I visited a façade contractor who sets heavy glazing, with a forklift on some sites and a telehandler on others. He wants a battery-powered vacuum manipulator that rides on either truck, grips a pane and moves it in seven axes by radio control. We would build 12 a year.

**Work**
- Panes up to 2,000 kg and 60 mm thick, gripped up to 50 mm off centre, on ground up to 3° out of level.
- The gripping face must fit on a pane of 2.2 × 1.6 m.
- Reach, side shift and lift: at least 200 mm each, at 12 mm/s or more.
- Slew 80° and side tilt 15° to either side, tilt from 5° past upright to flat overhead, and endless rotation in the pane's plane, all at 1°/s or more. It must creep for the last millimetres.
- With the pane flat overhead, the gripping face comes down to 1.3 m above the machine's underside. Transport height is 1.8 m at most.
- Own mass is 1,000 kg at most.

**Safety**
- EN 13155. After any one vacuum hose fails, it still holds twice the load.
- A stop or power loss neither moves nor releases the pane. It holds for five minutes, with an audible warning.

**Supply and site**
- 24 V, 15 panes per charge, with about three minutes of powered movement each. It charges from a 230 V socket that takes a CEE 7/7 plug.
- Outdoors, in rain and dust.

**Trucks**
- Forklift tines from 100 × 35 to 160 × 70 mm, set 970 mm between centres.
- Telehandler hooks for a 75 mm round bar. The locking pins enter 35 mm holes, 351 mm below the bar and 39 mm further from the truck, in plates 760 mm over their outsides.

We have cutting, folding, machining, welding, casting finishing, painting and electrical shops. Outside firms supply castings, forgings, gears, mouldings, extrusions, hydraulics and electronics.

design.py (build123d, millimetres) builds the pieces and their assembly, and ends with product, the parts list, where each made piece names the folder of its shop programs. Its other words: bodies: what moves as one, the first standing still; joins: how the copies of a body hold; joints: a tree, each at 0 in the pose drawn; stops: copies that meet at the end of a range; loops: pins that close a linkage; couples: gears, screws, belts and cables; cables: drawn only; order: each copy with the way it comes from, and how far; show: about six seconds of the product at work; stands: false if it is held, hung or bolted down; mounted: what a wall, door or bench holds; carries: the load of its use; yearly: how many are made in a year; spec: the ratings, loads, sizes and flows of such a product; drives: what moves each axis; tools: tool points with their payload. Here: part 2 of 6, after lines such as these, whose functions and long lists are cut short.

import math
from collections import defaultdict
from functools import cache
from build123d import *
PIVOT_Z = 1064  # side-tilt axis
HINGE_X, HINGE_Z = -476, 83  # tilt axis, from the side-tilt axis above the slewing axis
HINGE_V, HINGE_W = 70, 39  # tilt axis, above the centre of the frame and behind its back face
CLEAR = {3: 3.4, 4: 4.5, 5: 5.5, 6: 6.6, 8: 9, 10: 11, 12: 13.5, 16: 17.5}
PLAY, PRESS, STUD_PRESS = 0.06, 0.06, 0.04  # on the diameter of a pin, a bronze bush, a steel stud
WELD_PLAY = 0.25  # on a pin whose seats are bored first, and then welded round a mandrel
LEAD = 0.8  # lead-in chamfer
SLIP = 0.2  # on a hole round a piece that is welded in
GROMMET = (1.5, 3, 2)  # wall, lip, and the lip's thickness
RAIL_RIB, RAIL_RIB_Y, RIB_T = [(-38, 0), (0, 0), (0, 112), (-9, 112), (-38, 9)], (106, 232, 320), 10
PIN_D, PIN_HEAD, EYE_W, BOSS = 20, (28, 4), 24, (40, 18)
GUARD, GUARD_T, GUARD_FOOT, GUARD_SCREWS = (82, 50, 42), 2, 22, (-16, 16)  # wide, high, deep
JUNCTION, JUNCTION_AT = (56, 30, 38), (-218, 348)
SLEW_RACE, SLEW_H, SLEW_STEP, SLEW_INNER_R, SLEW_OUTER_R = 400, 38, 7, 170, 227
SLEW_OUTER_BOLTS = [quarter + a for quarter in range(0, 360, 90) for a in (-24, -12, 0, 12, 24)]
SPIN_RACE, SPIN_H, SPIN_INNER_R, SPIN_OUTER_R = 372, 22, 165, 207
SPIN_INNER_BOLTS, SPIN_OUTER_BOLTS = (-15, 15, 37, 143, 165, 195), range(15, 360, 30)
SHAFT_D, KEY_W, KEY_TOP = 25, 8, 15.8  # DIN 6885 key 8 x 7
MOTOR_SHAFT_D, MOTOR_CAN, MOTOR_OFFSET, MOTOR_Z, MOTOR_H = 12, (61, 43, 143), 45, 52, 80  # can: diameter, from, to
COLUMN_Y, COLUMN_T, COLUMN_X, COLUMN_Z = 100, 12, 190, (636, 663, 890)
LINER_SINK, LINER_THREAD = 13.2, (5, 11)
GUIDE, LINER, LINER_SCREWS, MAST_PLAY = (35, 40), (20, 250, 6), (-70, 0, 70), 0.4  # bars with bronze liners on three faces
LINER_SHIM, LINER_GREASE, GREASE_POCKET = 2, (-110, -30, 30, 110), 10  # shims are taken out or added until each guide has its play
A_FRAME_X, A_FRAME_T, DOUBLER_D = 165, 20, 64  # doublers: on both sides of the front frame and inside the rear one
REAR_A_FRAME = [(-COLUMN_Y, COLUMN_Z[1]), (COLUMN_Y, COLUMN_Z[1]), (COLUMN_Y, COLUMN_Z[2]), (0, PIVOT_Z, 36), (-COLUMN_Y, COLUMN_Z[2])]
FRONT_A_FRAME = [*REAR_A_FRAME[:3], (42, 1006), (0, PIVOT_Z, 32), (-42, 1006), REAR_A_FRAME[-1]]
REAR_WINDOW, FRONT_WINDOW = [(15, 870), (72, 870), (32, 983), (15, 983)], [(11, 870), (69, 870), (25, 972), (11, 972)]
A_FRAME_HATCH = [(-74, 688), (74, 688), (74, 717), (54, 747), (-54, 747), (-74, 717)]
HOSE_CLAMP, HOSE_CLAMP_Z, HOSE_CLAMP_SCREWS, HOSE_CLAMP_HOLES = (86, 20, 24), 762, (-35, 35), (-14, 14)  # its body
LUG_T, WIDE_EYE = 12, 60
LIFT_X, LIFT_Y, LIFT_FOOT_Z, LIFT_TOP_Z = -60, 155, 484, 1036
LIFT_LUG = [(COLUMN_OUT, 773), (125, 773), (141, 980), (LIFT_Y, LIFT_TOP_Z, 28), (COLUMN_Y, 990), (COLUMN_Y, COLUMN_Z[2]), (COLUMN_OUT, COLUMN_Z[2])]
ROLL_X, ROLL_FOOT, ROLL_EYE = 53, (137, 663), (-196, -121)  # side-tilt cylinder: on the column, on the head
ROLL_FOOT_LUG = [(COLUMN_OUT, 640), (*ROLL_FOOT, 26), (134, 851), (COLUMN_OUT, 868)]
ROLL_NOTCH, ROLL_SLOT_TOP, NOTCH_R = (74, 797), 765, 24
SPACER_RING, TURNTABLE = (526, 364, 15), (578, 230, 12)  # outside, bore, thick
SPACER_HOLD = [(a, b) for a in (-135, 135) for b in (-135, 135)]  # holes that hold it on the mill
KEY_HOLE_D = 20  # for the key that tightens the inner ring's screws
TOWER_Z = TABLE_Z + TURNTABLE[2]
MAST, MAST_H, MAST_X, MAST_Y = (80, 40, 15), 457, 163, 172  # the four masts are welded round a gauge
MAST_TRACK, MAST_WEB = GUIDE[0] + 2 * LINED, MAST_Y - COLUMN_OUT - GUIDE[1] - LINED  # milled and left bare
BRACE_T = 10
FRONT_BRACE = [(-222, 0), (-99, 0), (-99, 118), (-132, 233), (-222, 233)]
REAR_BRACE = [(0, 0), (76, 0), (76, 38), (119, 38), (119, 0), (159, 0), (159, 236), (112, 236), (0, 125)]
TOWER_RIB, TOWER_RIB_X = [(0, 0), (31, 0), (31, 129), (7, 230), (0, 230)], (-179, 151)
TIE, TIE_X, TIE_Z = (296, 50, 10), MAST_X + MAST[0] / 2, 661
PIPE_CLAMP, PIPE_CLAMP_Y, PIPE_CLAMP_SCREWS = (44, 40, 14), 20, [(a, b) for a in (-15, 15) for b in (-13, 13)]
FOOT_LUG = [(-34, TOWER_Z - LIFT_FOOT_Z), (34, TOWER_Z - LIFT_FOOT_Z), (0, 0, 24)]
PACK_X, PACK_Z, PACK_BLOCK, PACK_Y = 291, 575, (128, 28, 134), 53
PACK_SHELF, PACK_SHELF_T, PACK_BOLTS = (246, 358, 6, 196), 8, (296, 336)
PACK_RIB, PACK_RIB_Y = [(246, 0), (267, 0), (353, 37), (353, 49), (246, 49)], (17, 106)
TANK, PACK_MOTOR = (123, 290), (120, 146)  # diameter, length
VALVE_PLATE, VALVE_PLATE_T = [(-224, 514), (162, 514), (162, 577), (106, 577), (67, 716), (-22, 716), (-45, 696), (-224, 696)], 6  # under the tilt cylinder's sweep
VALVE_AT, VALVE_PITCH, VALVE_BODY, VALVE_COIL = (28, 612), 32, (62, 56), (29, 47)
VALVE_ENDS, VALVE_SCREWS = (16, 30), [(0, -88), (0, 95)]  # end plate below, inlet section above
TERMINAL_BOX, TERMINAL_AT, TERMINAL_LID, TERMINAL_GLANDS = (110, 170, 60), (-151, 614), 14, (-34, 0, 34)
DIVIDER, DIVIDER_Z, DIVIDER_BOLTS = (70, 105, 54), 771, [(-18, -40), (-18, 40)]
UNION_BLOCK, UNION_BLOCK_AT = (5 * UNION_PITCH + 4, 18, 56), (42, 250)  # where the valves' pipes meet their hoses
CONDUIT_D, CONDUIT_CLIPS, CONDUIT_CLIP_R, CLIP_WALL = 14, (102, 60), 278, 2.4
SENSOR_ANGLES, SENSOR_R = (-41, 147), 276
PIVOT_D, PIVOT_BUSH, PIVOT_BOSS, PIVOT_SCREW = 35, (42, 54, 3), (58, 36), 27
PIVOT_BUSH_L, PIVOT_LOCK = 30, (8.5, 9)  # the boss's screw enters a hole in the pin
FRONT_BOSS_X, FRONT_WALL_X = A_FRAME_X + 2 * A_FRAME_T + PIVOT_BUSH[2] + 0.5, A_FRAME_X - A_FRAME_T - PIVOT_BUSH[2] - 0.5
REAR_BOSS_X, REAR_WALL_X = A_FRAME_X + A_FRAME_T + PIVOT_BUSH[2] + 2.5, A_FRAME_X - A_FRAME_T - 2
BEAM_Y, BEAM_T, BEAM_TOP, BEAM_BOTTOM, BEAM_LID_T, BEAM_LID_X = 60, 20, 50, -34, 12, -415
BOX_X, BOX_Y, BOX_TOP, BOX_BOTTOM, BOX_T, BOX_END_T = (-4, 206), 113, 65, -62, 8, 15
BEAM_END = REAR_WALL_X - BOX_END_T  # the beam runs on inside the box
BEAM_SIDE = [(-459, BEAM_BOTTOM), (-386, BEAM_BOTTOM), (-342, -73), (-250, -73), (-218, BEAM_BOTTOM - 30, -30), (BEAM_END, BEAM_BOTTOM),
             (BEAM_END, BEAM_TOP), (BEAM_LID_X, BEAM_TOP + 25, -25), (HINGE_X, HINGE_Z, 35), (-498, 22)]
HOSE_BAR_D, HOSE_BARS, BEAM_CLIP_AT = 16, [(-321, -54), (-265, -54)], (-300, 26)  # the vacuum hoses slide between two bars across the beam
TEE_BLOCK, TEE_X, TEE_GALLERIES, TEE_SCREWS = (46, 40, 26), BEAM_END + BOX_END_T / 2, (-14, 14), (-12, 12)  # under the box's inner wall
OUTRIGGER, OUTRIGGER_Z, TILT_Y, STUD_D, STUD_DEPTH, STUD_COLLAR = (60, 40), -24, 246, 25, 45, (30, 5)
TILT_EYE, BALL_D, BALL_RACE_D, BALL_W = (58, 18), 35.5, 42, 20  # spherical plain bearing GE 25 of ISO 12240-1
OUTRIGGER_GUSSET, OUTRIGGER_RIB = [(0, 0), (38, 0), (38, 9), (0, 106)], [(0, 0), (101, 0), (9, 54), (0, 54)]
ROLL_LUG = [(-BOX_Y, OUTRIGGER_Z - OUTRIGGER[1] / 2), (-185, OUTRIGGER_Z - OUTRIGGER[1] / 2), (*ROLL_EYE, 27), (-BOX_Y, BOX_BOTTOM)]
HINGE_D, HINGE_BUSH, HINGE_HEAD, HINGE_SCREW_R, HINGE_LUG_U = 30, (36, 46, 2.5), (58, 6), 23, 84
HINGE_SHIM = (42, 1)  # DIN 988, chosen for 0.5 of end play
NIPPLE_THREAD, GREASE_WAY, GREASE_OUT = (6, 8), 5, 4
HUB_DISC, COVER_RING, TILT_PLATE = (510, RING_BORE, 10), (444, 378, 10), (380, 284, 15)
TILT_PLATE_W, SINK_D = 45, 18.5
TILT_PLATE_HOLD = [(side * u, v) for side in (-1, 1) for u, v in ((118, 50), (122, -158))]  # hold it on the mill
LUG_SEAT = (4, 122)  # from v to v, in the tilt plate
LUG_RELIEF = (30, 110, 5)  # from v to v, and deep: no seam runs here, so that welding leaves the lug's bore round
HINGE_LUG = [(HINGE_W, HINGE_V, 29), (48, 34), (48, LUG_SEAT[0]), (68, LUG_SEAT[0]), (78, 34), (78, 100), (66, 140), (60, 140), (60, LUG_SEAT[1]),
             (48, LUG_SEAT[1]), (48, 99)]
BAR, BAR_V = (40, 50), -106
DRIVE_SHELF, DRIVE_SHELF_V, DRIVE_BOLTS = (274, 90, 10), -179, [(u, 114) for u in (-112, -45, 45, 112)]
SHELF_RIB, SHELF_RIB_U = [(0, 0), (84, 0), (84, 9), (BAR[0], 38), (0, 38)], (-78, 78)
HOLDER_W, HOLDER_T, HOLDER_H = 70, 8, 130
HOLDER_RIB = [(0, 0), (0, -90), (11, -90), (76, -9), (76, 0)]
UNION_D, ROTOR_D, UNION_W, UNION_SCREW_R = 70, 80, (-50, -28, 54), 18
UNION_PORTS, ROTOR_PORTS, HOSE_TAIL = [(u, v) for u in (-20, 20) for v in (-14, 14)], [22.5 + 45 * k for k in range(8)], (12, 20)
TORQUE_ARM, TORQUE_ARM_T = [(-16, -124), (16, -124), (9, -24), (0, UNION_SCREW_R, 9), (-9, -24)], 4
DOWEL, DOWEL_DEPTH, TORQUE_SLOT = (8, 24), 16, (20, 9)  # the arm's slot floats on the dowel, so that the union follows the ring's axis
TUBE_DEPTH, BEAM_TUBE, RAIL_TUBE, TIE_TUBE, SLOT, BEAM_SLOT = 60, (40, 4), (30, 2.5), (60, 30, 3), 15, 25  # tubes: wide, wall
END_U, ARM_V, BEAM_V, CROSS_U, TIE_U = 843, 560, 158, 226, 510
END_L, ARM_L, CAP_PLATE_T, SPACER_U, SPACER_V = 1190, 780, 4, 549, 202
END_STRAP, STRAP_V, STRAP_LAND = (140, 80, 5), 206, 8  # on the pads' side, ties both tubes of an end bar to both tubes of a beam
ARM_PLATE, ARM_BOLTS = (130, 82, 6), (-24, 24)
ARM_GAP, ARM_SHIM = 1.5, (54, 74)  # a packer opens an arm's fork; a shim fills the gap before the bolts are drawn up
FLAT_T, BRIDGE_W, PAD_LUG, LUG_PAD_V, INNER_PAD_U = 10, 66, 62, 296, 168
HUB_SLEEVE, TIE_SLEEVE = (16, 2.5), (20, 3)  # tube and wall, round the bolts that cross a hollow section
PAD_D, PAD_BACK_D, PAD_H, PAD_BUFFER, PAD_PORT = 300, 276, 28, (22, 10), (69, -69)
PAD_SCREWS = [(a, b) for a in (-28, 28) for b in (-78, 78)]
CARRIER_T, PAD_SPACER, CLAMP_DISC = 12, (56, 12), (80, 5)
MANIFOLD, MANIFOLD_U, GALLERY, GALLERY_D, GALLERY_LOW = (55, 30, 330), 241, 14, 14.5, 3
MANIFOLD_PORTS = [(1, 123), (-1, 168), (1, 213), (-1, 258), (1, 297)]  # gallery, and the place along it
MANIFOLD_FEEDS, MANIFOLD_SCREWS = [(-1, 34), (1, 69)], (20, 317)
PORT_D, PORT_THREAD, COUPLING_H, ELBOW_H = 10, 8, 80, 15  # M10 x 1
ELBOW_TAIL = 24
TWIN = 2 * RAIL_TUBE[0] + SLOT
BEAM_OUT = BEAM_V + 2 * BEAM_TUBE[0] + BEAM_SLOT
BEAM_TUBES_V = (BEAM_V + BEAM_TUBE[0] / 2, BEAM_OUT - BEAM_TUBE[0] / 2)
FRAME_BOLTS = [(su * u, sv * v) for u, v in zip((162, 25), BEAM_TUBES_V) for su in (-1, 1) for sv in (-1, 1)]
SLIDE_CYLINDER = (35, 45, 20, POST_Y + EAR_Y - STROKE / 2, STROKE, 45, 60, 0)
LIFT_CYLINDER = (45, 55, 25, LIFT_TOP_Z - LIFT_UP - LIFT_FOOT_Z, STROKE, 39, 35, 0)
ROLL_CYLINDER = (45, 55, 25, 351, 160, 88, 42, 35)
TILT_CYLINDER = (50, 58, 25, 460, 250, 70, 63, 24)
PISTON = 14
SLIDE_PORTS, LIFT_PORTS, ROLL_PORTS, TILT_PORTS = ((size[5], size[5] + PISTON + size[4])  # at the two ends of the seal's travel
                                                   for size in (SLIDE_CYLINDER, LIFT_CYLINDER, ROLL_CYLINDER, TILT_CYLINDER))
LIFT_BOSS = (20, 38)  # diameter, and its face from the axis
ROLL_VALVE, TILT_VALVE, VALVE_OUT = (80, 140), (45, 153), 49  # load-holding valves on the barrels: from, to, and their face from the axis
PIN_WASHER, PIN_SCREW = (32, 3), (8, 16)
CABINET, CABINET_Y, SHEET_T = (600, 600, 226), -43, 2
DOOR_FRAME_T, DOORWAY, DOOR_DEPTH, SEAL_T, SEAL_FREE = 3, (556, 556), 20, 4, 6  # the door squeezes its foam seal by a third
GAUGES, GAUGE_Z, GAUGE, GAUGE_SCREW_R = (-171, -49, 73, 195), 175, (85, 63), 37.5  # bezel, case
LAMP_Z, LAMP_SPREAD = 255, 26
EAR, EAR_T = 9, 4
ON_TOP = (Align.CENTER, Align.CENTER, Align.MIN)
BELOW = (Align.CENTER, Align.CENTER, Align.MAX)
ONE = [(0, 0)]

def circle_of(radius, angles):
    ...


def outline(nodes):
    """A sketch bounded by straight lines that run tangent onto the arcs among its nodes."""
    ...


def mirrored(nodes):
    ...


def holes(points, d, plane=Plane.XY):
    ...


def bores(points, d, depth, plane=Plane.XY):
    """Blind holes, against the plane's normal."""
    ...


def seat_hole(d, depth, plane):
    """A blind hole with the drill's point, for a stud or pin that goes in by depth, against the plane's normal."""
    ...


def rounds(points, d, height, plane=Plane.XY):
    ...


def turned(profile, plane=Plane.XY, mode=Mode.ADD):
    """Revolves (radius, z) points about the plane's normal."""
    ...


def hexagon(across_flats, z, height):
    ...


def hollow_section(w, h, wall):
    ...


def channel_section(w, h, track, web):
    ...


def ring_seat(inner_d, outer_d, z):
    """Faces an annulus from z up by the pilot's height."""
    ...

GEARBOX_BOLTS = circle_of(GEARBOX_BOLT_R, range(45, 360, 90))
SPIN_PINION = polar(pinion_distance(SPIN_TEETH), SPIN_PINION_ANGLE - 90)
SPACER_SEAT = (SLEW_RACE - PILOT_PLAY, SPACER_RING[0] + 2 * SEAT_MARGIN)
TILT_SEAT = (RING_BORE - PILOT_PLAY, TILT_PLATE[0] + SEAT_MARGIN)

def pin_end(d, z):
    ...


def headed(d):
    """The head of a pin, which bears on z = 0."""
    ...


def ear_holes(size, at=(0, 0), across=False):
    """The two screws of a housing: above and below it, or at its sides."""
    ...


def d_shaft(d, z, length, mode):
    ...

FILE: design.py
@cache
def make_gearmotor_shaft():
    r = (MOTOR_SHAFT_D - 0.02) / 2
    with BuildPart() as shaft:
        turned([(0, 0), (r, 0), (r, 36.1), (25.5, 36.1), (25.5, 50.1), (0, 50.1)])
        d_shaft(2 * r, -20, 20, Mode.ADD)
    return shaft.part


# ================================================================ cylinders and pins


def eye(outside, width):
    with Locations(Plane.XZ):
        Cylinder(outside / 2, width)
    holes(ONE, PIN_D, Plane.XZ)


def nose(size):
    return size[5] + PISTON + size[4] + size[6]


def barrel(size, start, neck=PIN_D / 2 + 2):
    """Along z from the pin of its foot, which lies on y."""
    bore, outside, rod, _, stroke, bottom, _, skirt = size
    r, top = outside / 2, nose(size)
    turned([(0, neck), (10, neck), (10, start), (r, start), (r, top - 2), (r - 2, top), (0, top)])
    turned([(0, bottom - skirt), (bore / 2, bottom - skirt), (bore / 2, bottom + PISTON + stroke), (rod / 2 + 0.04, bottom + PISTON + stroke),
            (rod / 2 + 0.04, top), (0, top)], mode=Mode.SUBTRACT)


def ball_eye():
    outside, width = TILT_EYE
    with Locations(Plane.XZ):
        Cylinder(outside / 2, width)
    Sphere(BALL_D / 2 + 0.02, rotation=(90, 0, 0), mode=Mode.SUBTRACT)
    for face in (Plane.XZ, -Plane.XZ):
        bores(ONE, BALL_RACE_D, 1, face.offset(width / 2))


def holding_valve(size, span, port, side, boss_out):
    """A twin load-holding valve over the bottom port, on y, and its steel pipe to the boss of the rod's port."""
    (start, end), skin = span, size[1] / 2 - 3
    with Locations((0, side * (skin + VALVE_OUT) / 2, start)):
        Box(40, VALVE_OUT - skin, end - start, align=ON_TOP)
    with Locations((0, side * (skin + boss_out) / 2, port)):
        Box(22, boss_out - skin, 24)
    rounds([(0, side * (boss_out - 4.2))], 8, port - end, Plane.XY.offset(end))


def piston_rod(size, eye_d):
    """Down z from the pin of its eye."""
    bore, _, rod, closed, _, bottom, _, skirt = size
    far, near = bottom - skirt - closed, bottom + PISTON - closed
    turned([(0, far), (bore / 2 - 0.04, far), (bore / 2 - 0.04, near), (rod / 2, near), (rod / 2, -eye_d / 2 - 2), (0, -eye_d / 2 - 2)])


def rod_eye(outside, width):
    turned([(0, -outside / 2 - 2), (9, -outside / 2 - 2), (9, -PIN_D / 2 - 2), (0, -PIN_D / 2 - 2)])
    eye(outside, width)


@cache
def make_slide_barrel():
    with BuildPart() as cylinder:
        barrel(SLIDE_CYLINDER, 26)
        eye(40, EYE_W)
        rounds([(0, z) for z in SLIDE_PORTS], 18, 7, Plane.XZ.offset(20))
    return cylinder.part


@cache
def make_slide_rod():
    with BuildPart() as rod:
        piston_rod(SLIDE_CYLINDER, 40)
        rod_eye(40, EYE_W)
    return rod.part


@cache
def make_lift_barrel():
    """Its ports face aft, clear of the tilt cylinders; a hose-burst valve sits in the lower one."""
    (d, out), ports = LIFT_BOSS, [(0, z) for z in LIFT_PORTS]
    with BuildPart() as cylinder:
        barrel(LIFT_CYLINDER, 27)
        eye(44, EYE_W)
        rounds(ports, d, out - 25, Plane.XZ.offset(25))
        bores(ports, PORT_D, PORT_THREAD + 2, Plane.XZ.offset(out))
    return cylinder.part


@cache
def make_lift_rod():
    with BuildPart() as rod:
        piston_rod(LIFT_CYLINDER, 44)
    return rod.part


@cache
def make_lift_eye():
    with BuildPart() as end:
        rod_eye(44, WIDE_EYE)
    return end.part


@cache
def make_roll_barrel():
    with BuildPart() as cylinder:
        barrel(ROLL_CYLINDER, 45)
        eye(44, WIDE_EYE)
        holding_valve(ROLL_CYLINDER, ROLL_VALVE, ROLL_PORTS[1], -1, 36)
    return cylinder.part


@cache
def make_roll_rod():
    with BuildPart() as rod:
        piston_rod(ROLL_CYLINDER, 56)
    return rod.part


@cache
def make_roll_eye():
    with BuildPart() as end:
        rod_eye(56, EYE_W)
    return end.part


@cache
def make_tilt_barrel():
    """With its load-holding valve on the outer side."""
    with BuildPart() as cylinder:
        barrel(TILT_CYLINDER, 38, BALL_RACE_D / 2 + 3)
        ball_eye()
        holding_valve(TILT_CYLINDER, TILT_VALVE, TILT_PORTS[1], 1, 40)
    return cylinder.part


@cache
def make_tilt_rod():
    r = TILT_EYE[0] / 2
    with BuildPart() as rod:
        piston_rod(TILT_CYLINDER, 2 * r)
        turned([(0, -r - 14), (14, -r - 14), (14, -r - 4), (9, 3 - r), (0, 3 - r)])
        ball_eye()
    return rod.part


@cache
def make_tilt_ball():
    """The inner ring of a ball eye; the end washer clamps it on its stud."""
    with BuildPart() as ball:
        Sphere(BALL_D / 2)
        Box(BALL_D + 2, BALL_D + 2, BALL_W, mode=Mode.INTERSECT)
        holes(ONE, STUD_D)
    return ball.part


SHORT_GRIP, LONG_GRIP = EYE_W + 1 + 2 * LUG_T, WIDE_EYE + 1 + 2 * LUG_T


def pin_thread(z):
    bores(ONE, PIN_SCREW[0], PIN_SCREW[1], Plane.XY.offset(z))


def clevis_pin(grip):
    """A little shorter than its grip, so that the washer draws it tight."""
    turned([*headed(PIN_D - WELD_PLAY), *pin_end(PIN_D - WELD_PLAY, grip - 0.3)])
    pin_thread(grip - 0.3)


@cache
def make_short_pin():
    with BuildPart() as pin:
        clevis_pin(SHORT_GRIP)
    return pin.part


@cache
def make_long_pin():
    with BuildPart() as pin:
        clevis_pin(LONG_GRIP)
    return pin.part


BALL_FACE = STUD_COLLAR[1] + BALL_W
STUD_END = BALL_FACE - 0.3  # short of the ball's face, so that the washer draws it tight


@cache
def make_eye_stud():
    seat, (collar, high) = (STUD_D + STUD_PRESS) / 2, STUD_COLLAR
    with BuildPart() as stud:
        turned([(0, -STUD_DEPTH), (seat - LEAD, -STUD_DEPTH), (seat, LEAD - STUD_DEPTH), (seat, 0), (collar / 2, 0), (collar / 2, high),
                ((STUD_D - 0.02) / 2, high), *pin_end(STUD_D - 0.02, STUD_END)])
        pin_thread(STUD_END)
    return stud.part


@cache
def make_pin_washer():
    with BuildPart() as washer:
        rounds(ONE, *PIN_WASHER)
        holes(ONE, CLEAR[8])
    return washer.part


# ================================================================ tower


@cache
def make_spacer_blank():
    with BuildPart() as ring:
        rounds(ONE, SPACER_RING[0], SPACER_RING[2])
        holes(ONE, SPACER_RING[1])
        holes(circle_of(SLEW_OUTER_R, SLEW_OUTER_BOLTS), CLEAR[12])
        holes(SPACER_HOLD, CLEAR[6])
    return ring.part


@cache
def make_spacer_ring():
    with BuildPart() as ring:
        add(make_spacer_blank())
        ring_seat(*SPACER_SEAT, 0)
    return ring.part


@cache
def make_turntable():
    with BuildPart() as table:
        rounds(ONE, TURNTABLE[0], TURNTABLE[2])
        holes(ONE, TURNTABLE[1])
        holes(circle_of(SLEW_OUTER_R, SLEW_OUTER_BOLTS), CLEAR[12])
        holes(circle_of(SLEW_INNER_R, (0, 180)), KEY_HOLE_D)
        holes(circle_of(SENSOR_R, SENSOR_ANGLES) + circle_of(CONDUIT_CLIP_R, CONDUIT_CLIPS) + ear_holes(UNION_BLOCK, UNION_BLOCK_AT, True), 5)
    return table.part


@cache
def make_turntable_guard():
    """Lines the opening through which the harness twists"""
    (wall, lip, thick), r, grip = GROMMET, TURNTABLE[1] / 2, TURNTABLE[2]
    with BuildPart() as guard:
        turned([(r - wall, -thick), (r + lip, -thick), (r + lip, 0), (r, 0), (r, grip), (r + lip, grip), (r + lip, grip + thick), (r - wall, grip + thick)])
    return guard.part


@cache
def make_mast():
    with BuildPart() as mast:
        extrude(channel_section(*MAST[:2], MAST_TRACK, MAST_WEB), MAST_H)
    return mast.part


@cache
def make_divider_mast():
    with BuildPart() as mast:
        extrude(channel_section(*MAST[:2], MAST_TRACK, MAST_WEB), MAST_H)
        bores([(-x, DIVIDER_Z + z - TOWER_Z) for x, z in DIVIDER_BOLTS], 8, MAST_WEB, Plane.XZ)
    return mast.part


@cache
def make_front_brace():
    with BuildPart() as brace:
        extrude(outline(FRONT_BRACE), BRACE_T)
    return brace.part


@cache
def make_rear_brace():
    with BuildPart() as brace:
        extrude(outline(REAR_BRACE), BRACE_T)
    return brace.part


@cache
def make_tower_rib():
    with BuildPart() as rib:
        extrude(outline(TOWER_RIB), RIB_T)
    return rib.part


@cache
def make_tower_tie():
    with BuildPart() as tie:
        Box(*TIE, align=ON_TOP)
        holes([(PIPE_CLAMP_Y + a, b) for a, b in PIPE_CLAMP_SCREWS], 5)
    return tie.part


@cache
def make_pipe_clamp():
    """Its two halves are one piece"""
    with BuildPart() as clamp:
        housing(PIPE_CLAMP, 2)
        holes([(0, PIPE_CLAMP[2] / 2)], 6 + SLIP, Plane.XZ)
        holes(PIPE_CLAMP_SCREWS, CLEAR[5])
    return clamp.part


@cache
def make_foot_lug():
    with BuildPart() as lug:
        extrude(outline(FOOT_LUG), LUG_T)
        holes(ONE, PIN_D)
    return lug.part


@cache
def make_pack_shelf():
    x0, x1, y0, y1 = PACK_SHELF
    with BuildPart() as shelf:
        extrude(outline([(x0, y0), (x1 - 8, y0 + 8, 8), (x1 - 8, y1 - 8, 8), (x0, y1)]), PACK_SHELF_T)
        holes([(x, PACK_Y) for x in PACK_BOLTS], CLEAR[10])
    return shelf.part


@cache
def make_pack_rib():
    with BuildPart() as rib:
        extrude(outline(PACK_RIB), RIB_T)
    return rib.part


@cache
def make_valve_plate():
    with BuildPart() as plate:
        extrude(outline(VALVE_PLATE), VALVE_PLATE_T)
        holes([(VALVE_AT[0] + a, VALVE_AT[1] + b) for a, b in VALVE_SCREWS], 6)
        holes(ear_holes(TERMINAL_BOX, TERMINAL_AT, True), 5)
    return plate.part


def ears(size, across=False):
    """The foot of a bought housing, with its two screw holes."""
    Box(*((size[0] + 4 * EAR - 4, 20) if across else (24, size[1] + 4 * EAR - 4)), EAR_T, align=ON_TOP)
    holes(ear_holes(size, across=across), CLEAR[5])


def housing(size, radius=4):
    with BuildSketch() as section:
        RectangleRounded(size[0], size[1], radius)
    extrude(section.sketch, size[2])


def lid_seam(wide, high, plane):
    """The joint between a bought housing and its lid."""
    with BuildSketch(plane) as seam:
        Rectangle(wide + 2, high + 2)
        RectangleRounded(wide - 2, high - 2, 3, mode=Mode.SUBTRACT)
    extrude(seam.sketch, 1, mode=Mode.SUBTRACT)


def sunk_heads(points, face):
    """The captive screws of a bought housing."""
    bores(points, 9, 4, face)
    rounds(points, 7, 3, face.offset(-4))


@cache
def make_pack_block():
    """Gear pump, relief valve and check valve in the centre block; the axis is z, and y points up."""
    wide, thick, high = PACK_BLOCK
    with BuildPart() as block:
        Box(wide, high, thick)
        chamfer(block.edges().filter_by(Axis.Z), 6)
        bores([(PACK_X - x, 0) for x in PACK_BOLTS], 10, 16, Plane.XZ.offset(high / 2))
        rounds([(-25, 0), (25, 0)], 17, 12, (-Plane.XZ).offset(high / 2))
    return block.part


FILLER_END = 47


@cache
def make_pack_tank():
    r, length = TANK[0] / 2, TANK[1]
    with BuildPart() as tank:
        rounds(ONE, 2 * r, length)
        fillet(tank.edges().sort_by(Axis.Z)[-1], 8)
        rounds(ONE, 2 * r + 4, 10)
        rounds([(0, length - FILLER_END)], 27, 16, Plane(origin=(0, r - 4, 0), x_dir=(-1, 0, 0), z_dir=(0, 1, 0)))
    return tank.part


@cache
def make_filler_cap():
    with BuildPart() as cap:
        turned([(0, 0), (16, 0), (16, 8), (14, 10), (0, 10)])
    return cap.part


@cache
def make_pack_motor():
    r, length = PACK_MOTOR[0] / 2, PACK_MOTOR[1]
    with BuildPart() as motor:
        turned([(0, 0), (r, 0), (r, 8), (r - 10, 10), (r - 10, 22), (r, 24), (r, 32), (r - 9, 34), (r - 9, length), (0, length)])
        with Locations((0, 0, 40)), PolarLocations(r - 10, 28):
            Box(10, 3, length - 40, align=(Align.MIN, Align.CENTER, Align.MIN))
        with Locations((0, r - 12, 76)):
            Box(74, 46, 74, align=(Align.CENTER, Align.MIN, Align.CENTER))
        chamfer(motor.faces().sort_by(Axis.Y)[-1].edges(), 4)
        lid = Plane(origin=(0, r + 34, 76), x_dir=(1, 0, 0), z_dir=(0, 1, 0))
        lid_seam(74, 74, lid.offset(-32))
        sunk_heads([(a, b) for a in (-26, 26) for b in (-26, 26)], lid)
        rounds([(0, r + 16)], 25, 20, Plane.XY.offset(112))
    return motor.part


@cache
def make_fan_cover():
    r = PACK_MOTOR[0] / 2 + 3
    with BuildPart() as cover:
        turned([(0, 0), (r, 0), (r, 47), (r - 13, 62), (0, 62)])
        with Locations(*[(x, y, 62) for x in range(-36, 37, 12) for y in range(-36, 37, 12) if 18 < math.hypot(x, y) < 44]):
            Box(8, 8, 6, align=BELOW, mode=Mode.SUBTRACT)
        rounds(ONE, 26, 1, Plane.XY.offset(62))
    return cover.part


@cache
def make_valve_bank():
    """An inlet section, and five 4/3 sections with throttles and pilot-operated check valves, a coil at each end."""
    (wide, deep), (below, above) = VALVE_BODY, VALVE_ENDS
    rows = [(k - 2) * VALVE_PITCH for k in range(5)]
    with BuildPart() as bank:
        with Locations((0, (above - below) / 2)):
            Box(wide, 5 * VALVE_PITCH + below + above, deep - 6, align=ON_TOP)
        rounds([(2.5 * VALVE_PITCH + above / 2, 28)], 22, 34, Plane.YZ.offset(wide / 2))
        with Locations(*[(0, y) for y in rows]):
            Box(wide, VALVE_PITCH - 2, deep, align=ON_TOP)
        with Locations(*[(0, y, 31) for y in rows]):
            Cylinder(VALVE_COIL[0] / 2, wide + 2 * VALVE_COIL[1], rotation=(0, 90, 0))
        plugs = [(side * (wide / 2 + 25), y) for y in rows for side in (-1, 1)]
        with Locations(Plane.XY.offset(40)), Locations(*plugs):
            Box(29, 25, 25, align=ON_TOP)
        sunk_heads(plugs, Plane.XY.offset(65))
        holes(VALVE_SCREWS, CLEAR[6])
    return bank.part


@cache
def make_terminal_box():
    """Its lid and the lid's four screws are one piece with it"""
    wide, high, deep = TERMINAL_BOX
    corners, lid = [(a * (wide / 2 - 8), b * (high / 2 - 8)) for a in (-1, 1) for b in (-1, 1)], Plane.XY.offset(deep)
    with BuildPart() as box:
        housing(TERMINAL_BOX)
        lid_seam(wide, high, lid.offset(-TERMINAL_LID))
        sunk_heads(corners, lid)
        ears(TERMINAL_BOX, True)
        rounds([(x, 34) for x in TERMINAL_GLANDS], 27, 24, Plane.XZ.offset(high / 2))
    return box.part


@cache
def make_junction_box():
    with BuildPart() as box:
        housing(JUNCTION)
        ears(JUNCTION, True)
    return box.part


@cache
def make_union_block():
    """Two rows of five unions; the first pair is a tee. Their nuts are left out"""
    with BuildPart() as block:
        housing(UNION_BLOCK, 1)
        ears(UNION_BLOCK, True)
    return block.part


@cache
def make_flow_divider():
    wide, high, deep = DIVIDER
    with BuildPart() as divider:
        Box(wide, high, deep, align=ON_TOP)
        holes([(-x, z) for x, z in DIVIDER_BOLTS], CLEAR[8])
        for side in (-1, 1):
            rounds([(z, side * deep / 2) for z in (-21, 21)], 22, 24, Plane(origin=(side * wide / 2, 0, 0), x_dir=(0, 1, 0), z_dir=(side, 0, 0)))
            rounds([(0, -side * deep / 2)], 20, 22, Plane(origin=(-11, side * high / 2, 0), x_dir=(1, 0, 0), z_dir=(0, side, 0)))
    return divider.part


@cache
def make_slew_sensor():
    """Inductive switch; its face hangs over the rim of the turntable."""
    rim = TURNTABLE[0] / 2 - SENSOR_R + 2
    with BuildPart() as sensor:
        with Locations((-8, 0)):
            Box(rim + 8, 20, 6, align=(Align.MIN, Align.CENTER, Align.MIN))
        with Locations((rim, 0, -17)):
            Box(24, 34, 28, align=(Align.MIN, Align.CENTER, Align.MIN))
        holes(ONE, CLEAR[5])
    return sensor.part


# ================================================================ inner column


def column_side(bottom_gap=(), top_gap=()):
    (leg, low, top), x = COLUMN_Z, COLUMN_X
    return outline([(-x, leg), (54 - x, leg), (73 - x, low), *bottom_gap, (x - 73, low), (x - 54, leg), (x, leg), (x, top), *top_gap, (-x, top)])


@cache
def make_column_left():
    half, floor, top = ROLL_NOTCH[0] / 2, ROLL_NOTCH[1], COLUMN_Z[2]
    corners = [(ROLL_X + way * (half - NOTCH_R), floor + NOTCH_R, -NOTCH_R) for way in (1, -1)]
    with BuildPart() as side:
        extrude(column_side(top_gap=[(ROLL_X + half, top), *corners, (ROLL_X - half, top)]), COLUMN_T)
    return side.part


@cache
def make_column_right():
    half, low = (WIDE_EYE + 1) / 2, COLUMN_Z[1]
    corners = [(ROLL_X + way * (half - NOTCH_R), ROLL_SLOT_TOP - NOTCH_R, -NOTCH_R) for way in (-1, 1)]
    with BuildPart() as side:
        extrude(column_side([(ROLL_X - half, low), *corners, (ROLL_X + half, low)]), COLUMN_T)
    return side.part


@cache
def make_rear_a_frame():
    with BuildPart() as frame:
        extrude(outline(REAR_A_FRAME), A_FRAME_T)
        for opening in (REAR_WINDOW, mirrored(REAR_WINDOW), A_FRAME_HATCH):
            extrude(outline(opening), A_FRAME_T, mode=Mode.SUBTRACT)
        holes([(0, PIVOT_Z)], PIVOT_BUSH[0])
        holes([(y, HOSE_CLAMP_Z) for y in HOSE_CLAMP_SCREWS], CLEAR[6])
    return frame.part


@cache
def make_doubler():
    with BuildPart() as doubler:
        rounds(ONE, DOUBLER_D, A_FRAME_T)
        holes(ONE, PIVOT_BUSH[0])
    return doubler.part


@cache
def make_hose_clamp():
    """Its two halves and its threaded plate are one piece"""
    with BuildPart() as clamp:
        housing(HOSE_CLAMP, 2)
        holes([(y, HOSE_CLAMP[2] / 2) for y in HOSE_CLAMP_HOLES], 6 + SLIP, Plane.XZ)
        holes([(y, 0) for y in HOSE_CLAMP_SCREWS], 6)
    return clamp.part


@cache
def make_front_a_frame():
    with BuildPart() as frame:
        extrude(outline(FRONT_A_FRAME), A_FRAME_T)
        for opening in (FRONT_WINDOW, mirrored(FRONT_WINDOW), A_FRAME_HATCH):
            extrude(outline(opening), A_FRAME_T, mode=Mode.SUBTRACT)
        holes([(0, PIVOT_Z)], PIVOT_BUSH[0])
    return frame.part


@cache
def make_lift_lug():
    with BuildPart() as lug:
        extrude(outline(LIFT_LUG), LUG_T)
        holes([(LIFT_Y, LIFT_TOP_Z)], PIN_D)
    return lug.part


@cache
def make_roll_foot_lug():
    with BuildPart() as lug:
        extrude(outline(ROLL_FOOT_LUG), LUG_T)
        holes([ROLL_FOOT], PIN_D)
    return lug.part


GUIDE_L = COLUMN_Z[2] - COLUMN_Z[0]
LINER_Y, NIPPLE_Y = (GUIDE[1] - LINER[0]) / 2, -GUIDE[1] / 4  # across a guide bar, from its middle
GUIDE_FACES = [Plane(origin=(side * GUIDE[0] / 2, LINER_Y, 0), x_dir=(0, side, 0), z_dir=(side, 0, 0)) for side in (-1, 1)]
GUIDE_FACES += [Plane(origin=(0, GUIDE[1] / 2, 0), x_dir=(-1, 0, 0), z_dir=(0, 1, 0))]
NIPPLE_FACE = GUIDE_FACES[1].shift_origin((GUIDE[0] / 2, NIPPLE_Y, 0))


@cache
def make_guide_bar():
    """Each grease nipple feeds all three liners."""
    levels = [(0, z) for z in LINER_GREASE]
    with BuildPart() as bar:
        Box(*GUIDE, GUIDE_L)
        for face in GUIDE_FACES:
            bores([(0, z) for z in LINER_SCREWS], *LINER_THREAD, face)
        bores(levels, *NIPPLE_THREAD, NIPPLE_FACE)
        bores(levels, GREASE_WAY, GUIDE[0] / 2 + 3, NIPPLE_FACE)
        bores(levels, GREASE_WAY, GUIDE[1] / 2 - NIPPLE_Y + 3, GUIDE_FACES[2])
        holes(levels, GREASE_WAY, GUIDE_FACES[0])
    return bar.part


@cache
def make_guide_liner():
    """The screws' heads lie 1 mm deep, and grease stands in four pockets."""
    with BuildPart() as liner:
        Box(*LINER, align=ON_TOP)
        with Locations(*[(0, z, LINER[2]) for z in LINER_SCREWS]):
            CounterSinkHole(CLEAR[5] / 2, LINER_SINK / 2, counter_sink_angle=90)
        with Locations(*[(0, z, LINER[2]) for z in LINER_GREASE]):
            CounterSinkHole(GREASE_WAY / 2, GREASE_POCKET / 2, counter_sink_angle=90)
    return liner.part


@cache
def make_liner_shim():
    """A pack of leaves of 1, 0.5, 0.2 and 0.1, drawn as one"""
    with BuildPart() as shim:
        Box(*LINER[:2], LINER_SHIM, align=ON_TOP)
        holes([(0, z) for z in LINER_SCREWS + LINER_GREASE], CLEAR[5])
    return shim.part


def flanged_bush(bore, size, length):
    outside, collar, thick = size
    seat = (outside + PRESS) / 2
    return [(bore / 2, -thick), (collar / 2, -thick), (collar / 2, 0), (seat, 0), (seat, length - 0.5), (seat - 0.5, length), (bore / 2, length)]


@cache
def make_pivot_bush():
    with BuildPart() as bush:
        turned(flanged_bush(PIVOT_D, PIVOT_BUSH, PIVOT_BUSH_L - 0.5))
    return bush.part

# ================================================================ head


def beam_side():
    extrude(outline(BEAM_SIDE), BEAM_T)
    holes([(HINGE_X, HINGE_Z)], HINGE_D)
    holes([(HINGE_X + a, HINGE_Z) for a in (-HINGE_SCREW_R, HINGE_SCREW_R)], 6)
    holes(HOSE_BARS, CLEAR[6])


@cache
def make_beam_side():
    with BuildPart() as side:
        beam_side()
    return side.part


@cache
def make_left_beam_side():
    with BuildPart() as side:
        beam_side()
        holes([BEAM_CLIP_AT], CLEAR[5])
    return side.part


@cache
def make_hose_bar():
    with BuildPart() as bar:
        Cylinder(HOSE_BAR_D / 2, 2 * BEAM_Y)
        for end in (Plane.XY, -Plane.XY):
            bores(ONE, 6, 14, end.offset(BEAM_Y))
    return bar.part


@cache
def make_beam_top():
    with BuildPart() as top:
        Box(BOX_X[0] - BEAM_LID_X, 2 * BEAM_Y, BEAM_LID_T, align=(Align.MAX, Align.CENTER, Align.MIN))
    return top.part


def beam_wall(bore):
    top = BEAM_TOP - BEAM_LID_T
    extrude(outline([(-BEAM_Y, BEAM_BOTTOM), (0, 0, 45), (BEAM_Y, BEAM_BOTTOM), (BEAM_Y, top), (-BEAM_Y, top)]), BOX_END_T)
    holes(ONE, bore)


@cache
def make_bulkhead():
    with BuildPart() as wall:
        beam_wall(PIVOT_BOSS[0] + SLIP)
    return wall.part


@cache
def make_beam_wall():
    with BuildPart() as wall:
        beam_wall(PIVOT_D)
    return wall.part


@cache
def make_box_wall():
    half, top = BOX_Y - BOX_T, BOX_TOP - BOX_T
    with BuildPart() as wall:
        extrude(outline([(-half, BOX_BOTTOM), (half, BOX_BOTTOM), (half, top), (-half, top)]), BOX_END_T)
        holes(ONE, PIVOT_D)
        bores([(y, BOX_END_T / 2) for y in TEE_SCREWS], 6, 16, Plane.XZ.offset(-BOX_BOTTOM))
    return wall.part


@cache
def make_box_front():
    """Slotted over the sides of the beam."""
    out = BEAM_Y + BEAM_T + SLIP
    half = [(BEAM_Y, BEAM_BOTTOM), (BEAM_Y, BEAM_TOP), (out, BEAM_TOP), (out, BOX_BOTTOM), (BOX_Y, BOX_BOTTOM), (BOX_Y, BOX_TOP)]
    with BuildPart() as wall:
        extrude(outline(half + mirrored(half)), BOX_END_T)
    return wall.part


@cache
def make_box_rear():
    with BuildPart() as wall:
        extrude(outline([(-BOX_Y, BOX_BOTTOM), (BOX_Y, BOX_BOTTOM), (BOX_Y, BOX_TOP), (-BOX_Y, BOX_TOP)]), BOX_END_T)
        holes(ONE, PIVOT_BOSS[0] + SLIP)
    return wall.part


BOX_L = BOX_X[1] - BOX_X[0] - 2 * BOX_END_T


@cache
def make_box_side():
    with BuildPart() as side:
        Box(BOX_L, BOX_TOP - BOX_BOTTOM, BOX_T, align=(Align.MIN, Align.MIN, Align.MIN))
    return side.part


@cache
def make_box_web():
    """Takes the outrigger's pull on to the beam"""
    with BuildPart() as web:
        Box(BEAM_END - BOX_X[0] - BOX_END_T, BOX_Y - BOX_T - BEAM_Y - BEAM_T, LUG_T, align=(Align.MAX, Align.CENTER, Align.MIN))
    return web.part


@cache
def make_box_top():
    with BuildPart() as top:
        Box(BOX_L, 2 * (BOX_Y - BOX_T), BOX_T, align=(Align.MIN, Align.CENTER, Align.MIN))
    return top.part


@cache
def make_pivot_boss():
    r, length = PIVOT_BOSS[0] / 2, PIVOT_BOSS[1]
    with BuildPart() as boss:
        turned([(PIVOT_D / 2, 0), (r, 0), (r, length - 2), (r - 2, length), (PIVOT_D / 2, length)])
        bores([(0, PIVOT_SCREW)], 8, r, Plane.YZ.offset(r))
    return boss.part


PIN_PROUD = 2
PIN_SCREW_END = PIVOT_BOSS[1] + PIN_PROUD - PIVOT_SCREW  # from a pin's outer end to its screw
FRONT_PIN_L, REAR_PIN_L = (boss + PIVOT_BOSS[1] + PIN_PROUD - wall + BOX_END_T for boss, wall in ((FRONT_BOSS_X, FRONT_WALL_X), (REAR_BOSS_X, REAR_WALL_X)))
FRONT_GREASE = A_FRAME_X + A_FRAME_T / 2 - FRONT_WALL_X + BOX_END_T  # from the nipple to the middle of the A-frame
REAR_GREASE = REAR_BOSS_X + PIVOT_BOSS[1] + PIN_PROUD - A_FRAME_X - A_FRAME_T / 2


def grease_way(end, reach):
    """From the nipple in a pin's end, against the plane's normal, and out to the bush."""
    bores(ONE, *NIPPLE_THREAD, end)
    bores(ONE, GREASE_WAY, reach + 3, end)
    bores(ONE, GREASE_OUT, 30, Plane(origin=end.origin - end.z_dir * reach + Vector(0, 30, 0), z_dir=(0, 1, 0)))


def pivot_pin(length):
    """Along z from its inner end."""
    r, (d, depth) = (PIVOT_D - WELD_PLAY) / 2, PIVOT_LOCK
    turned([(0, 0), (r - LEAD, 0), (r, LEAD), *pin_end(2 * r, length)])
    seat_hole(d, depth - 2, Plane(origin=(PIVOT_D / 2, 0, length - PIN_SCREW_END), z_dir=(1, 0, 0)))


@cache
def make_pivot_pin():
    with BuildPart() as pin:
        pivot_pin(REAR_PIN_L)
        grease_way(Plane.XY.offset(REAR_PIN_L), REAR_GREASE)
    return pin.part


@cache
def make_front_pivot_pin():
    """It is greased from its inner end, between its two bushes."""
    with BuildPart() as pin:
        pivot_pin(FRONT_PIN_L)
        grease_way(-Plane.XY, FRONT_GREASE)
    return pin.part


@cache
def make_grease_nipple():
    with BuildPart() as nipple:
        hexagon(7, 0, 3)
        rounds(ONE, NIPPLE_THREAD[0], 6, -Plane.XY)
        turned([(0, 1), (2.8, 3), (0, 3)], mode=Mode.SUBTRACT)
    return nipple.part


BAR_END = TILT_Y - BALL_W / 2 - STUD_COLLAR[1]


@cache
def make_outrigger():
    with BuildPart() as arm:
        Box(*OUTRIGGER, BAR_END - BOX_Y, align=ON_TOP)
        seat_hole(STUD_D, STUD_DEPTH, Plane.XY.offset(BAR_END - BOX_Y))
    return arm.part


@cache
def make_outrigger_gusset():
    with BuildPart() as gusset:
        extrude(outline(OUTRIGGER_GUSSET), BOX_T)
    return gusset.part


@cache
def make_outrigger_rib():
    with BuildPart() as rib:
        extrude(outline(OUTRIGGER_RIB), LUG_T)
    return rib.part


@cache
def make_roll_lug():
    with BuildPart() as lug:
        extrude(outline(ROLL_LUG), LUG_T)
        holes([ROLL_EYE], PIN_D)
    return lug.part


@cache
def make_tee_block():
    """Two separate galleries along y, each fed from below; their unions are left out"""
    with BuildPart() as block:
        housing(TEE_BLOCK, 2)
        holes([(0, y) for y in TEE_SCREWS], CLEAR[6])
    return block.part


HINGE_PIN_L = HINGE_LUG_U + BEAM_T - BEAM_Y - 0.5
HINGE_GREASE = HINGE_LUG_U + BEAM_T / 2 - BEAM_Y


@cache
def make_hinge_pin():
    head, high = HINGE_HEAD
    with BuildPart() as pin:
        turned([(0, -high), (head / 2 - LEAD, -high), (head / 2, LEAD - high), (head / 2, 0), ((HINGE_D - WELD_PLAY) / 2, 0),
                *pin_end(HINGE_D - WELD_PLAY, HINGE_PIN_L)])
        grease_way((-Plane.XY).offset(high), high + HINGE_GREASE)
        holes([(a, 0) for a in (-HINGE_SCREW_R, HINGE_SCREW_R)], CLEAR[6])
    return pin.part


# ================================================================ tilt bracket


@cache
def make_tilt_blank():
    outside, bore, thick = TILT_PLATE
    half, tab, (low, high) = DRIVE_SHELF[0] / 2, HINGE_LUG_U + BEAM_T, LUG_SEAT
    start, end, relief = LUG_RELIEF
    with BuildPart() as plate:
        with BuildSketch():
            add(outline([(-half, DRIVE_SHELF_V), (half, DRIVE_SHELF_V), (0, 0, outside / 2)]))
            with BuildSketch(mode=Mode.SUBTRACT):
                Circle(bore / 2)
                with Locations((0, (low + high) / 2)):
                    Rectangle(bore, high - low, mode=Mode.SUBTRACT)
                    Rectangle(2 * tab, high - low)
                with Locations((0, (start + end) / 2)):
                    RectangleRounded(2 * (tab + relief), end - start, relief - 1)
        extrude(amount=thick)
        holes(circle_of(SPIN_INNER_R, SPIN_INNER_BOLTS), CLEAR[12])
        holes(TILT_PLATE_HOLD, CLEAR[6])
    return plate.part


@cache
def make_tilt_plate():
    with BuildPart() as plate:
        add(make_tilt_blank())
        ring_seat(*TILT_SEAT, 0)
    return plate.part


@cache
def make_hinge_lug():
    with BuildPart() as lug:
        extrude(outline(HINGE_LUG), BEAM_T)
        holes([(HINGE_W, HINGE_V)], HINGE_BUSH[0])
    return lug.part


@cache
def make_hinge_bush():
    with BuildPart() as bush:
        turned(flanged_bush(HINGE_D, HINGE_BUSH, BEAM_T))
    return bush.part


@cache
def make_shim_ring():
    with BuildPart() as ring:
        rounds(ONE, *HINGE_SHIM)
        holes(ONE, HINGE_D)
    return ring.part


@cache
def make_cross_bar():
    with BuildPart() as bar:
        Box(*BAR, 2 * BAR_END)
        for end in (Plane.XY, -Plane.XY):
            seat_hole(STUD_D, STUD_DEPTH, end.offset(BAR_END))
        seat_hole(DOWEL[0], DOWEL_DEPTH, Plane.YZ.offset(BAR[0] / 2))
    return bar.part


@cache
def make_dowel():
    d, length = DOWEL
    with BuildPart() as dowel:
        turned([(0, 0), (d / 2 - LEAD, 0), (d / 2 + 0.006, LEAD), *pin_end(d + 0.012, length)])
    return dowel.part


SHELF_W = TILT_PLATE_W + TILT_PLATE[2]


@cache
def make_drive_shelf():
    with BuildPart() as shelf:
        with Locations((0, SHELF_W)):
            Box(*DRIVE_SHELF, align=(Align.CENTER, Align.MIN, Align.MIN))
        holes(DRIVE_BOLTS, CLEAR[10])
    return shelf.part


@cache
def make_shelf_rib():
    with BuildPart() as rib:
        extrude(outline(SHELF_RIB), BOX_T)
    return rib.part


@cache
def make_holder_flange():
    wide, deep, thick = DRIVE_SHELF
    with BuildPart() as plate:
        with Locations((0, HOLDER_W)):
            Box(wide, SHELF_W + deep - HOLDER_W, thick, align=(Align.CENTER, Align.MIN, Align.MIN))
        holes(DRIVE_BOLTS, 10)
    return plate.part


@cache
def make_holder_plate():
    half, low = DRIVE_SHELF[0] / 2, DRIVE_SHELF_V - HOLDER_H
    axes = [(side * SPIN_PINION[0], SPIN_PINION[1]) for side in (-1, 1)]
    with BuildPart() as plate:
        extrude(outline([(20 - half, low + 20, 20), (half - 20, low + 20, 20), (half, DRIVE_SHELF_V), (-half, DRIVE_SHELF_V)]), HOLDER_T)
        holes(axes, SHAFT_D + 8)
        holes([(u + a, v + b) for u, v in axes for a, b in GEARBOX_BOLTS], CLEAR[6])
        holes([(u + a, v - GUARD[0] / 2 - GUARD_FOOT + 8) for u, v in axes for a in GUARD_SCREWS], 5)
    return plate.part


@cache
def make_holder_rib():
    with BuildPart() as rib:
        extrude(outline(HOLDER_RIB), BOX_T)
    return rib.part


UNION_SCREWS = [(0, -UNION_SCREW_R), (0, UNION_SCREW_R)]


@cache
def make_torque_arm():
    with BuildPart() as arm:
        extrude(outline(TORQUE_ARM), TORQUE_ARM_T)
        holes(UNION_SCREWS, CLEAR[6])
        with BuildSketch(), Locations((0, BAR_V)):
            SlotOverall(*TORQUE_SLOT, rotation=90)
        extrude(amount=TORQUE_ARM_T, mode=Mode.SUBTRACT)
    return arm.part


@cache
def make_union_housing():
    _, start, end = UNION_W
    with BuildPart() as union:
        turned([(12.05, start + 0.2), (UNION_D / 2, start + 0.2), (UNION_D / 2, end), (0, end), (0, end - 18), (16, end - 18), (16, end - 26), (12.05, end - 26)])
        bores(UNION_SCREWS, 6, 15, Plane.XY.offset(end))
        rounds(UNION_PORTS, *HOSE_TAIL, Plane.XY.offset(end))
    return union.part


@cache
def make_union_rotor():
    front, start, end = UNION_W
    with BuildPart() as rotor:
        turned([(0, front), (ROTOR_D / 2, front), (ROTOR_D / 2, start), (12, start), (12, end - 25.9), (15.9, end - 25.9), (15.9, end - 18.1), (0, end - 18.1)])
        bores(UNION_SCREWS, 6, 14, (-Plane.XY).offset(-front))
        for angle in ROTOR_PORTS:
            rounds([(0, (front + start) / 2)], *HOSE_TAIL, Plane.YZ.rotated((0, 0, angle)).offset(ROTOR_D / 2 - 2))
    return rotor.part


# ================================================================ frame and pads


@cache
def make_hub_disc():
    outside, bore, thick = HUB_DISC
    with BuildPart() as disc:
        rounds(ONE, outside, thick)
        holes(ONE, bore)
        holes(FRAME_BOLTS, 10)
        with Locations(Plane.XY.offset(thick)), Locations(*circle_of(SPIN_OUTER_R, SPIN_OUTER_BOLTS)):
            CounterSinkHole(CLEAR[8] / 2, SINK_D / 2, counter_sink_angle=90)
    return disc.part


@cache
def make_cover_ring():
    outside, bore, thick = COVER_RING
    with BuildPart() as ring:
        rounds(ONE, outside, thick)
        holes(ONE, bore)
        holes(circle_of(SPIN_OUTER_R, SPIN_OUTER_BOLTS), 8)
    return ring.part


BEAM_L = 2 * END_U - TWIN
MANIFOLD_SCREWS_U = [side * (MANIFOLD_U + z) for z in MANIFOLD_SCREWS for side in (-1, 1)]


def frame_bolts_at(v):
    return [(0, u) for u, at in FRAME_BOLTS if at == v]


@cache
def make_inner_beam():
    with BuildPart() as tube:
        extrude(hollow_section(BEAM_TUBE[0], TUBE_DEPTH, BEAM_TUBE[1]), BEAM_L / 2, both=True)
        holes(frame_bolts_at(BEAM_TUBES_V[0]), HUB_SLEEVE[0], Plane.XZ)
    return tube.part


@cache
def make_outer_beam():
    with BuildPart() as tube:
        extrude(hollow_section(BEAM_TUBE[0], TUBE_DEPTH, BEAM_TUBE[1]), BEAM_L / 2, both=True)
        holes(frame_bolts_at(BEAM_TUBES_V[1]), HUB_SLEEVE[0], Plane.XZ)
        bores([(0, u) for u in MANIFOLD_SCREWS_U], 4, BEAM_TUBE[1], Plane.YZ.offset(BEAM_TUBE[0] / 2))
    return tube.part


@cache
def make_end_tube():
    with BuildPart() as tube:
        extrude(hollow_section(RAIL_TUBE[0], TUBE_DEPTH, RAIL_TUBE[1]), END_L / 2, both=True)
    return tube.part


@cache
def make_arm_tube():
    with BuildPart() as tube:
        extrude(hollow_section(RAIL_TUBE[0], TUBE_DEPTH, RAIL_TUBE[1]), ARM_L / 2, both=True)
    return tube.part


@cache
def make_cross_tube():
    with BuildPart() as tube:
        extrude(hollow_section(BEAM_TUBE[0], TUBE_DEPTH, BEAM_TUBE[1]), BEAM_V, both=True)
    return tube.part


@cache
def make_tie_tube():
    with BuildPart() as tube:
        extrude(hollow_section(*TIE_TUBE), BEAM_V, both=True)
        holes(ONE, TIE_SLEEVE[0], Plane.XZ)
    return tube.part


def sleeve(size, length):
    rounds(ONE, size[0], length)
    holes(ONE, size[0] - 2 * size[1])


@cache
def make_hub_sleeve():
    with BuildPart() as tube:
        sleeve(HUB_SLEEVE, TUBE_DEPTH)
    return tube.part


@cache
def make_tie_sleeve():
    with BuildPart() as tube:
        sleeve(TIE_SLEEVE, TIE_TUBE[1])
    return tube.part


@cache
def make_tube_spacer():
    with BuildPart() as spacer:
        Box(40, TUBE_DEPTH - 10, SLOT, align=ON_TOP)
    return spacer.part


@cache
def make_beam_spacer():
    with BuildPart() as spacer:
        Box(TUBE_DEPTH - 10, BEAM_SLOT, 40, align=ON_TOP)
    return spacer.part


@cache
def make_end_cap():
    with BuildPart() as cap:
        housing((TWIN, TUBE_DEPTH, CAP_PLATE_T))
    return cap.part


@cache
def make_end_strap():
    with BuildPart() as strap:
        housing(END_STRAP, 10)
    return strap.part


STRAP_U = END_U + TWIN / 2 - STRAP_LAND - END_STRAP[0] / 2
ARM_PLATE_U = END_U + TWIN / 2 - ARM_PLATE[0] / 2


@cache
def make_arm_plate():
    with BuildPart() as plate:
        housing(ARM_PLATE, 3)
        holes([(END_U - ARM_PLATE_U, v) for v in ARM_BOLTS], CLEAR[12])
    return plate.part


@cache
def make_arm_packer():
    with BuildPart() as packer:
        Box(*ARM_SHIM, ARM_GAP, align=ON_TOP)
    return packer.part


@cache
def make_arm_shim():
    with BuildPart() as shim:
        housing((*ARM_SHIM, ARM_GAP), 3)
        holes([(0, v) for v in ARM_BOLTS], CLEAR[12])
    return shim.part


@cache
def make_bridge():
    with BuildPart() as bridge:
        Box(2 * CROSS_U - BEAM_TUBE[0], BRIDGE_W, FLAT_T, align=ON_TOP)
        holes([(-INNER_PAD_U, 0), (INNER_PAD_U, 0)], CLEAR[12])
        holes(UNION_SCREWS, CLEAR[6])
    return bridge.part


@cache
def make_pad_lug():
    with BuildPart() as lug:
        Box(PAD_LUG, PAD_LUG, FLAT_T, align=(Align.CENTER, Align.MIN, Align.MIN))
        holes([(0, LUG_PAD_V - BEAM_OUT)], CLEAR[12])
    return lug.part


@cache
def make_suction_pad():
    """Rubber lip on an aluminium plate, with four rubber buffers; the lip points down z."""
    back, lip = PAD_BACK_D / 2, PAD_D / 2
    with BuildPart() as pad:
        turned([(0, -PAD_H + 8), (back - 10, -PAD_H + 8), (lip - 4, -PAD_H), (lip, -PAD_H), (lip, 3 - PAD_H), (back + 3, -10), (back, -3), (back - 3, 0), (0, 0)])
        rounds(PAD_SCREWS, *PAD_BUFFER)
        bores(PAD_SCREWS, 10, 18, Plane.XY.offset(PAD_BUFFER[1]))
        bores([PAD_PORT], PORT_D, 10)
        holes([PAD_PORT], 6)
    return pad.part


@cache
def make_pad_carrier():
    a, b = PAD_SCREWS[-1]
    half = [(a, -b, 14), (25, 0), (a, b, 14)]
    with BuildPart() as carrier:
        extrude(outline(half + mirrored(half)), CARRIER_T)
        holes(ONE, 12)
        holes(PAD_SCREWS, CLEAR[10])
    return carrier.part


@cache
def make_pad_spacer():
    with BuildPart() as spacer:
        rounds(ONE, *PAD_SPACER)
        holes(ONE, CLEAR[12])
    return spacer.part


@cache
def make_clamp_disc():
    with BuildPart() as disc:
        rounds(ONE, *CLAMP_DISC)
        holes(ONE, CLEAR[12])
    return disc.part


PLUG_THREAD = (16, 12)  # M16 x 1.5


@cache
def make_manifold():
    """Two galleries, one for each of two circuits; the ports face +y."""
    wide, high, length = MANIFOLD
    galleries, top = [(-GALLERY, -GALLERY_LOW), (GALLERY, -GALLERY_LOW)], Plane(origin=(0, high / 2, 0), x_dir=(-1, 0, 0), z_dir=(0, 1, 0))
    ports = [(-row * GALLERY, z) for row, z in MANIFOLD_PORTS + MANIFOLD_FEEDS]
    with BuildPart() as manifold:
        Box(wide, high, length, align=ON_TOP)
        holes(galleries, GALLERY_D)
        for z in (PLUG_THREAD[1] + 3, length):
            bores(galleries, PLUG_THREAD[0], PLUG_THREAD[1] + 3, Plane.XY.offset(z))
        bores(ports, PORT_D, PORT_THREAD + 2, top)
        bores(ports, PORT_D - 1, high / 2 + GALLERY_LOW, top)
        holes([(0, z) for z in MANIFOLD_SCREWS], CLEAR[4], top)
    return manifold.part


@cache
def make_gallery_plug():
    with BuildPart() as plug:
        turned([(0, -PLUG_THREAD[1]), (PLUG_THREAD[0] / 2, -PLUG_THREAD[1]), (PLUG_THREAD[0] / 2, 0), (10.5, 0), (10.5, 3), (0, 3)])
        extrude(Pos(0, 0, -2) * outline(circle_of(4.6, range(0, 360, 60))), 5, mode=Mode.SUBTRACT)
    return plug.part


@cache
def make_coupling():
    """Self-closing quick coupling with its hose tail."""
    with BuildPart() as coupling:
        turned([(0, -PORT_THREAD), (PORT_D / 2, -PORT_THREAD), (PORT_D / 2, 0), (7, 0), (7, 22), (11, 22), (11, 45), (7, 47), (7, 60), (8, 60), (8, COUPLING_H),
                (0, COUPLING_H)])
        hexagon(17, 0, 8)
        holes(ONE, 6)
    return coupling.part


@cache
def make_hose_elbow():
    with BuildPart() as elbow:
        rounds(ONE, PORT_D, PORT_THREAD, -Plane.XY)
        Box(16, 16, ELBOW_H + 7, align=ON_TOP)
        rounds([(0, ELBOW_H)], 12, ELBOW_TAIL, Plane.YZ)
        bores(ONE, 6, ELBOW_H + PORT_THREAD + 3, (-Plane.XY).offset(PORT_THREAD))
        bores([(0, ELBOW_H)], 5.5, ELBOW_TAIL, Plane.YZ.offset(ELBOW_TAIL))
    return elbow.part


# ================================================================ cabinet

CAB_W, CAB_H, CAB_D = CABINET
INSIDE = (CAB_W - 2 * SHEET_T, CAB_D - SHEET_T - DOOR_FRAME_T)
HINGE_SCREWS_X = (-CAB_D + 14, -CAB_D - SEAL_T - 6)  # on the side wall, on the door
DOOR = (CAB_W, CAB_H - 4)
PANEL_D = {"small": 12, "large": 20}
LAMPS = {colour: [(y + way * LAMP_SPREAD, LAMP_Z) for y in GAUGES] for colour, way in (("Red", 1), ("Green", -1))}
GAUGE_SCREWS = [(y + a, GAUGE_Z + b) for y in GAUGES for a, b in circle_of(GAUGE_SCREW_R, (90, 210, 330))]


def from_inside(points):
    return [(-y, z) for y, z in points]
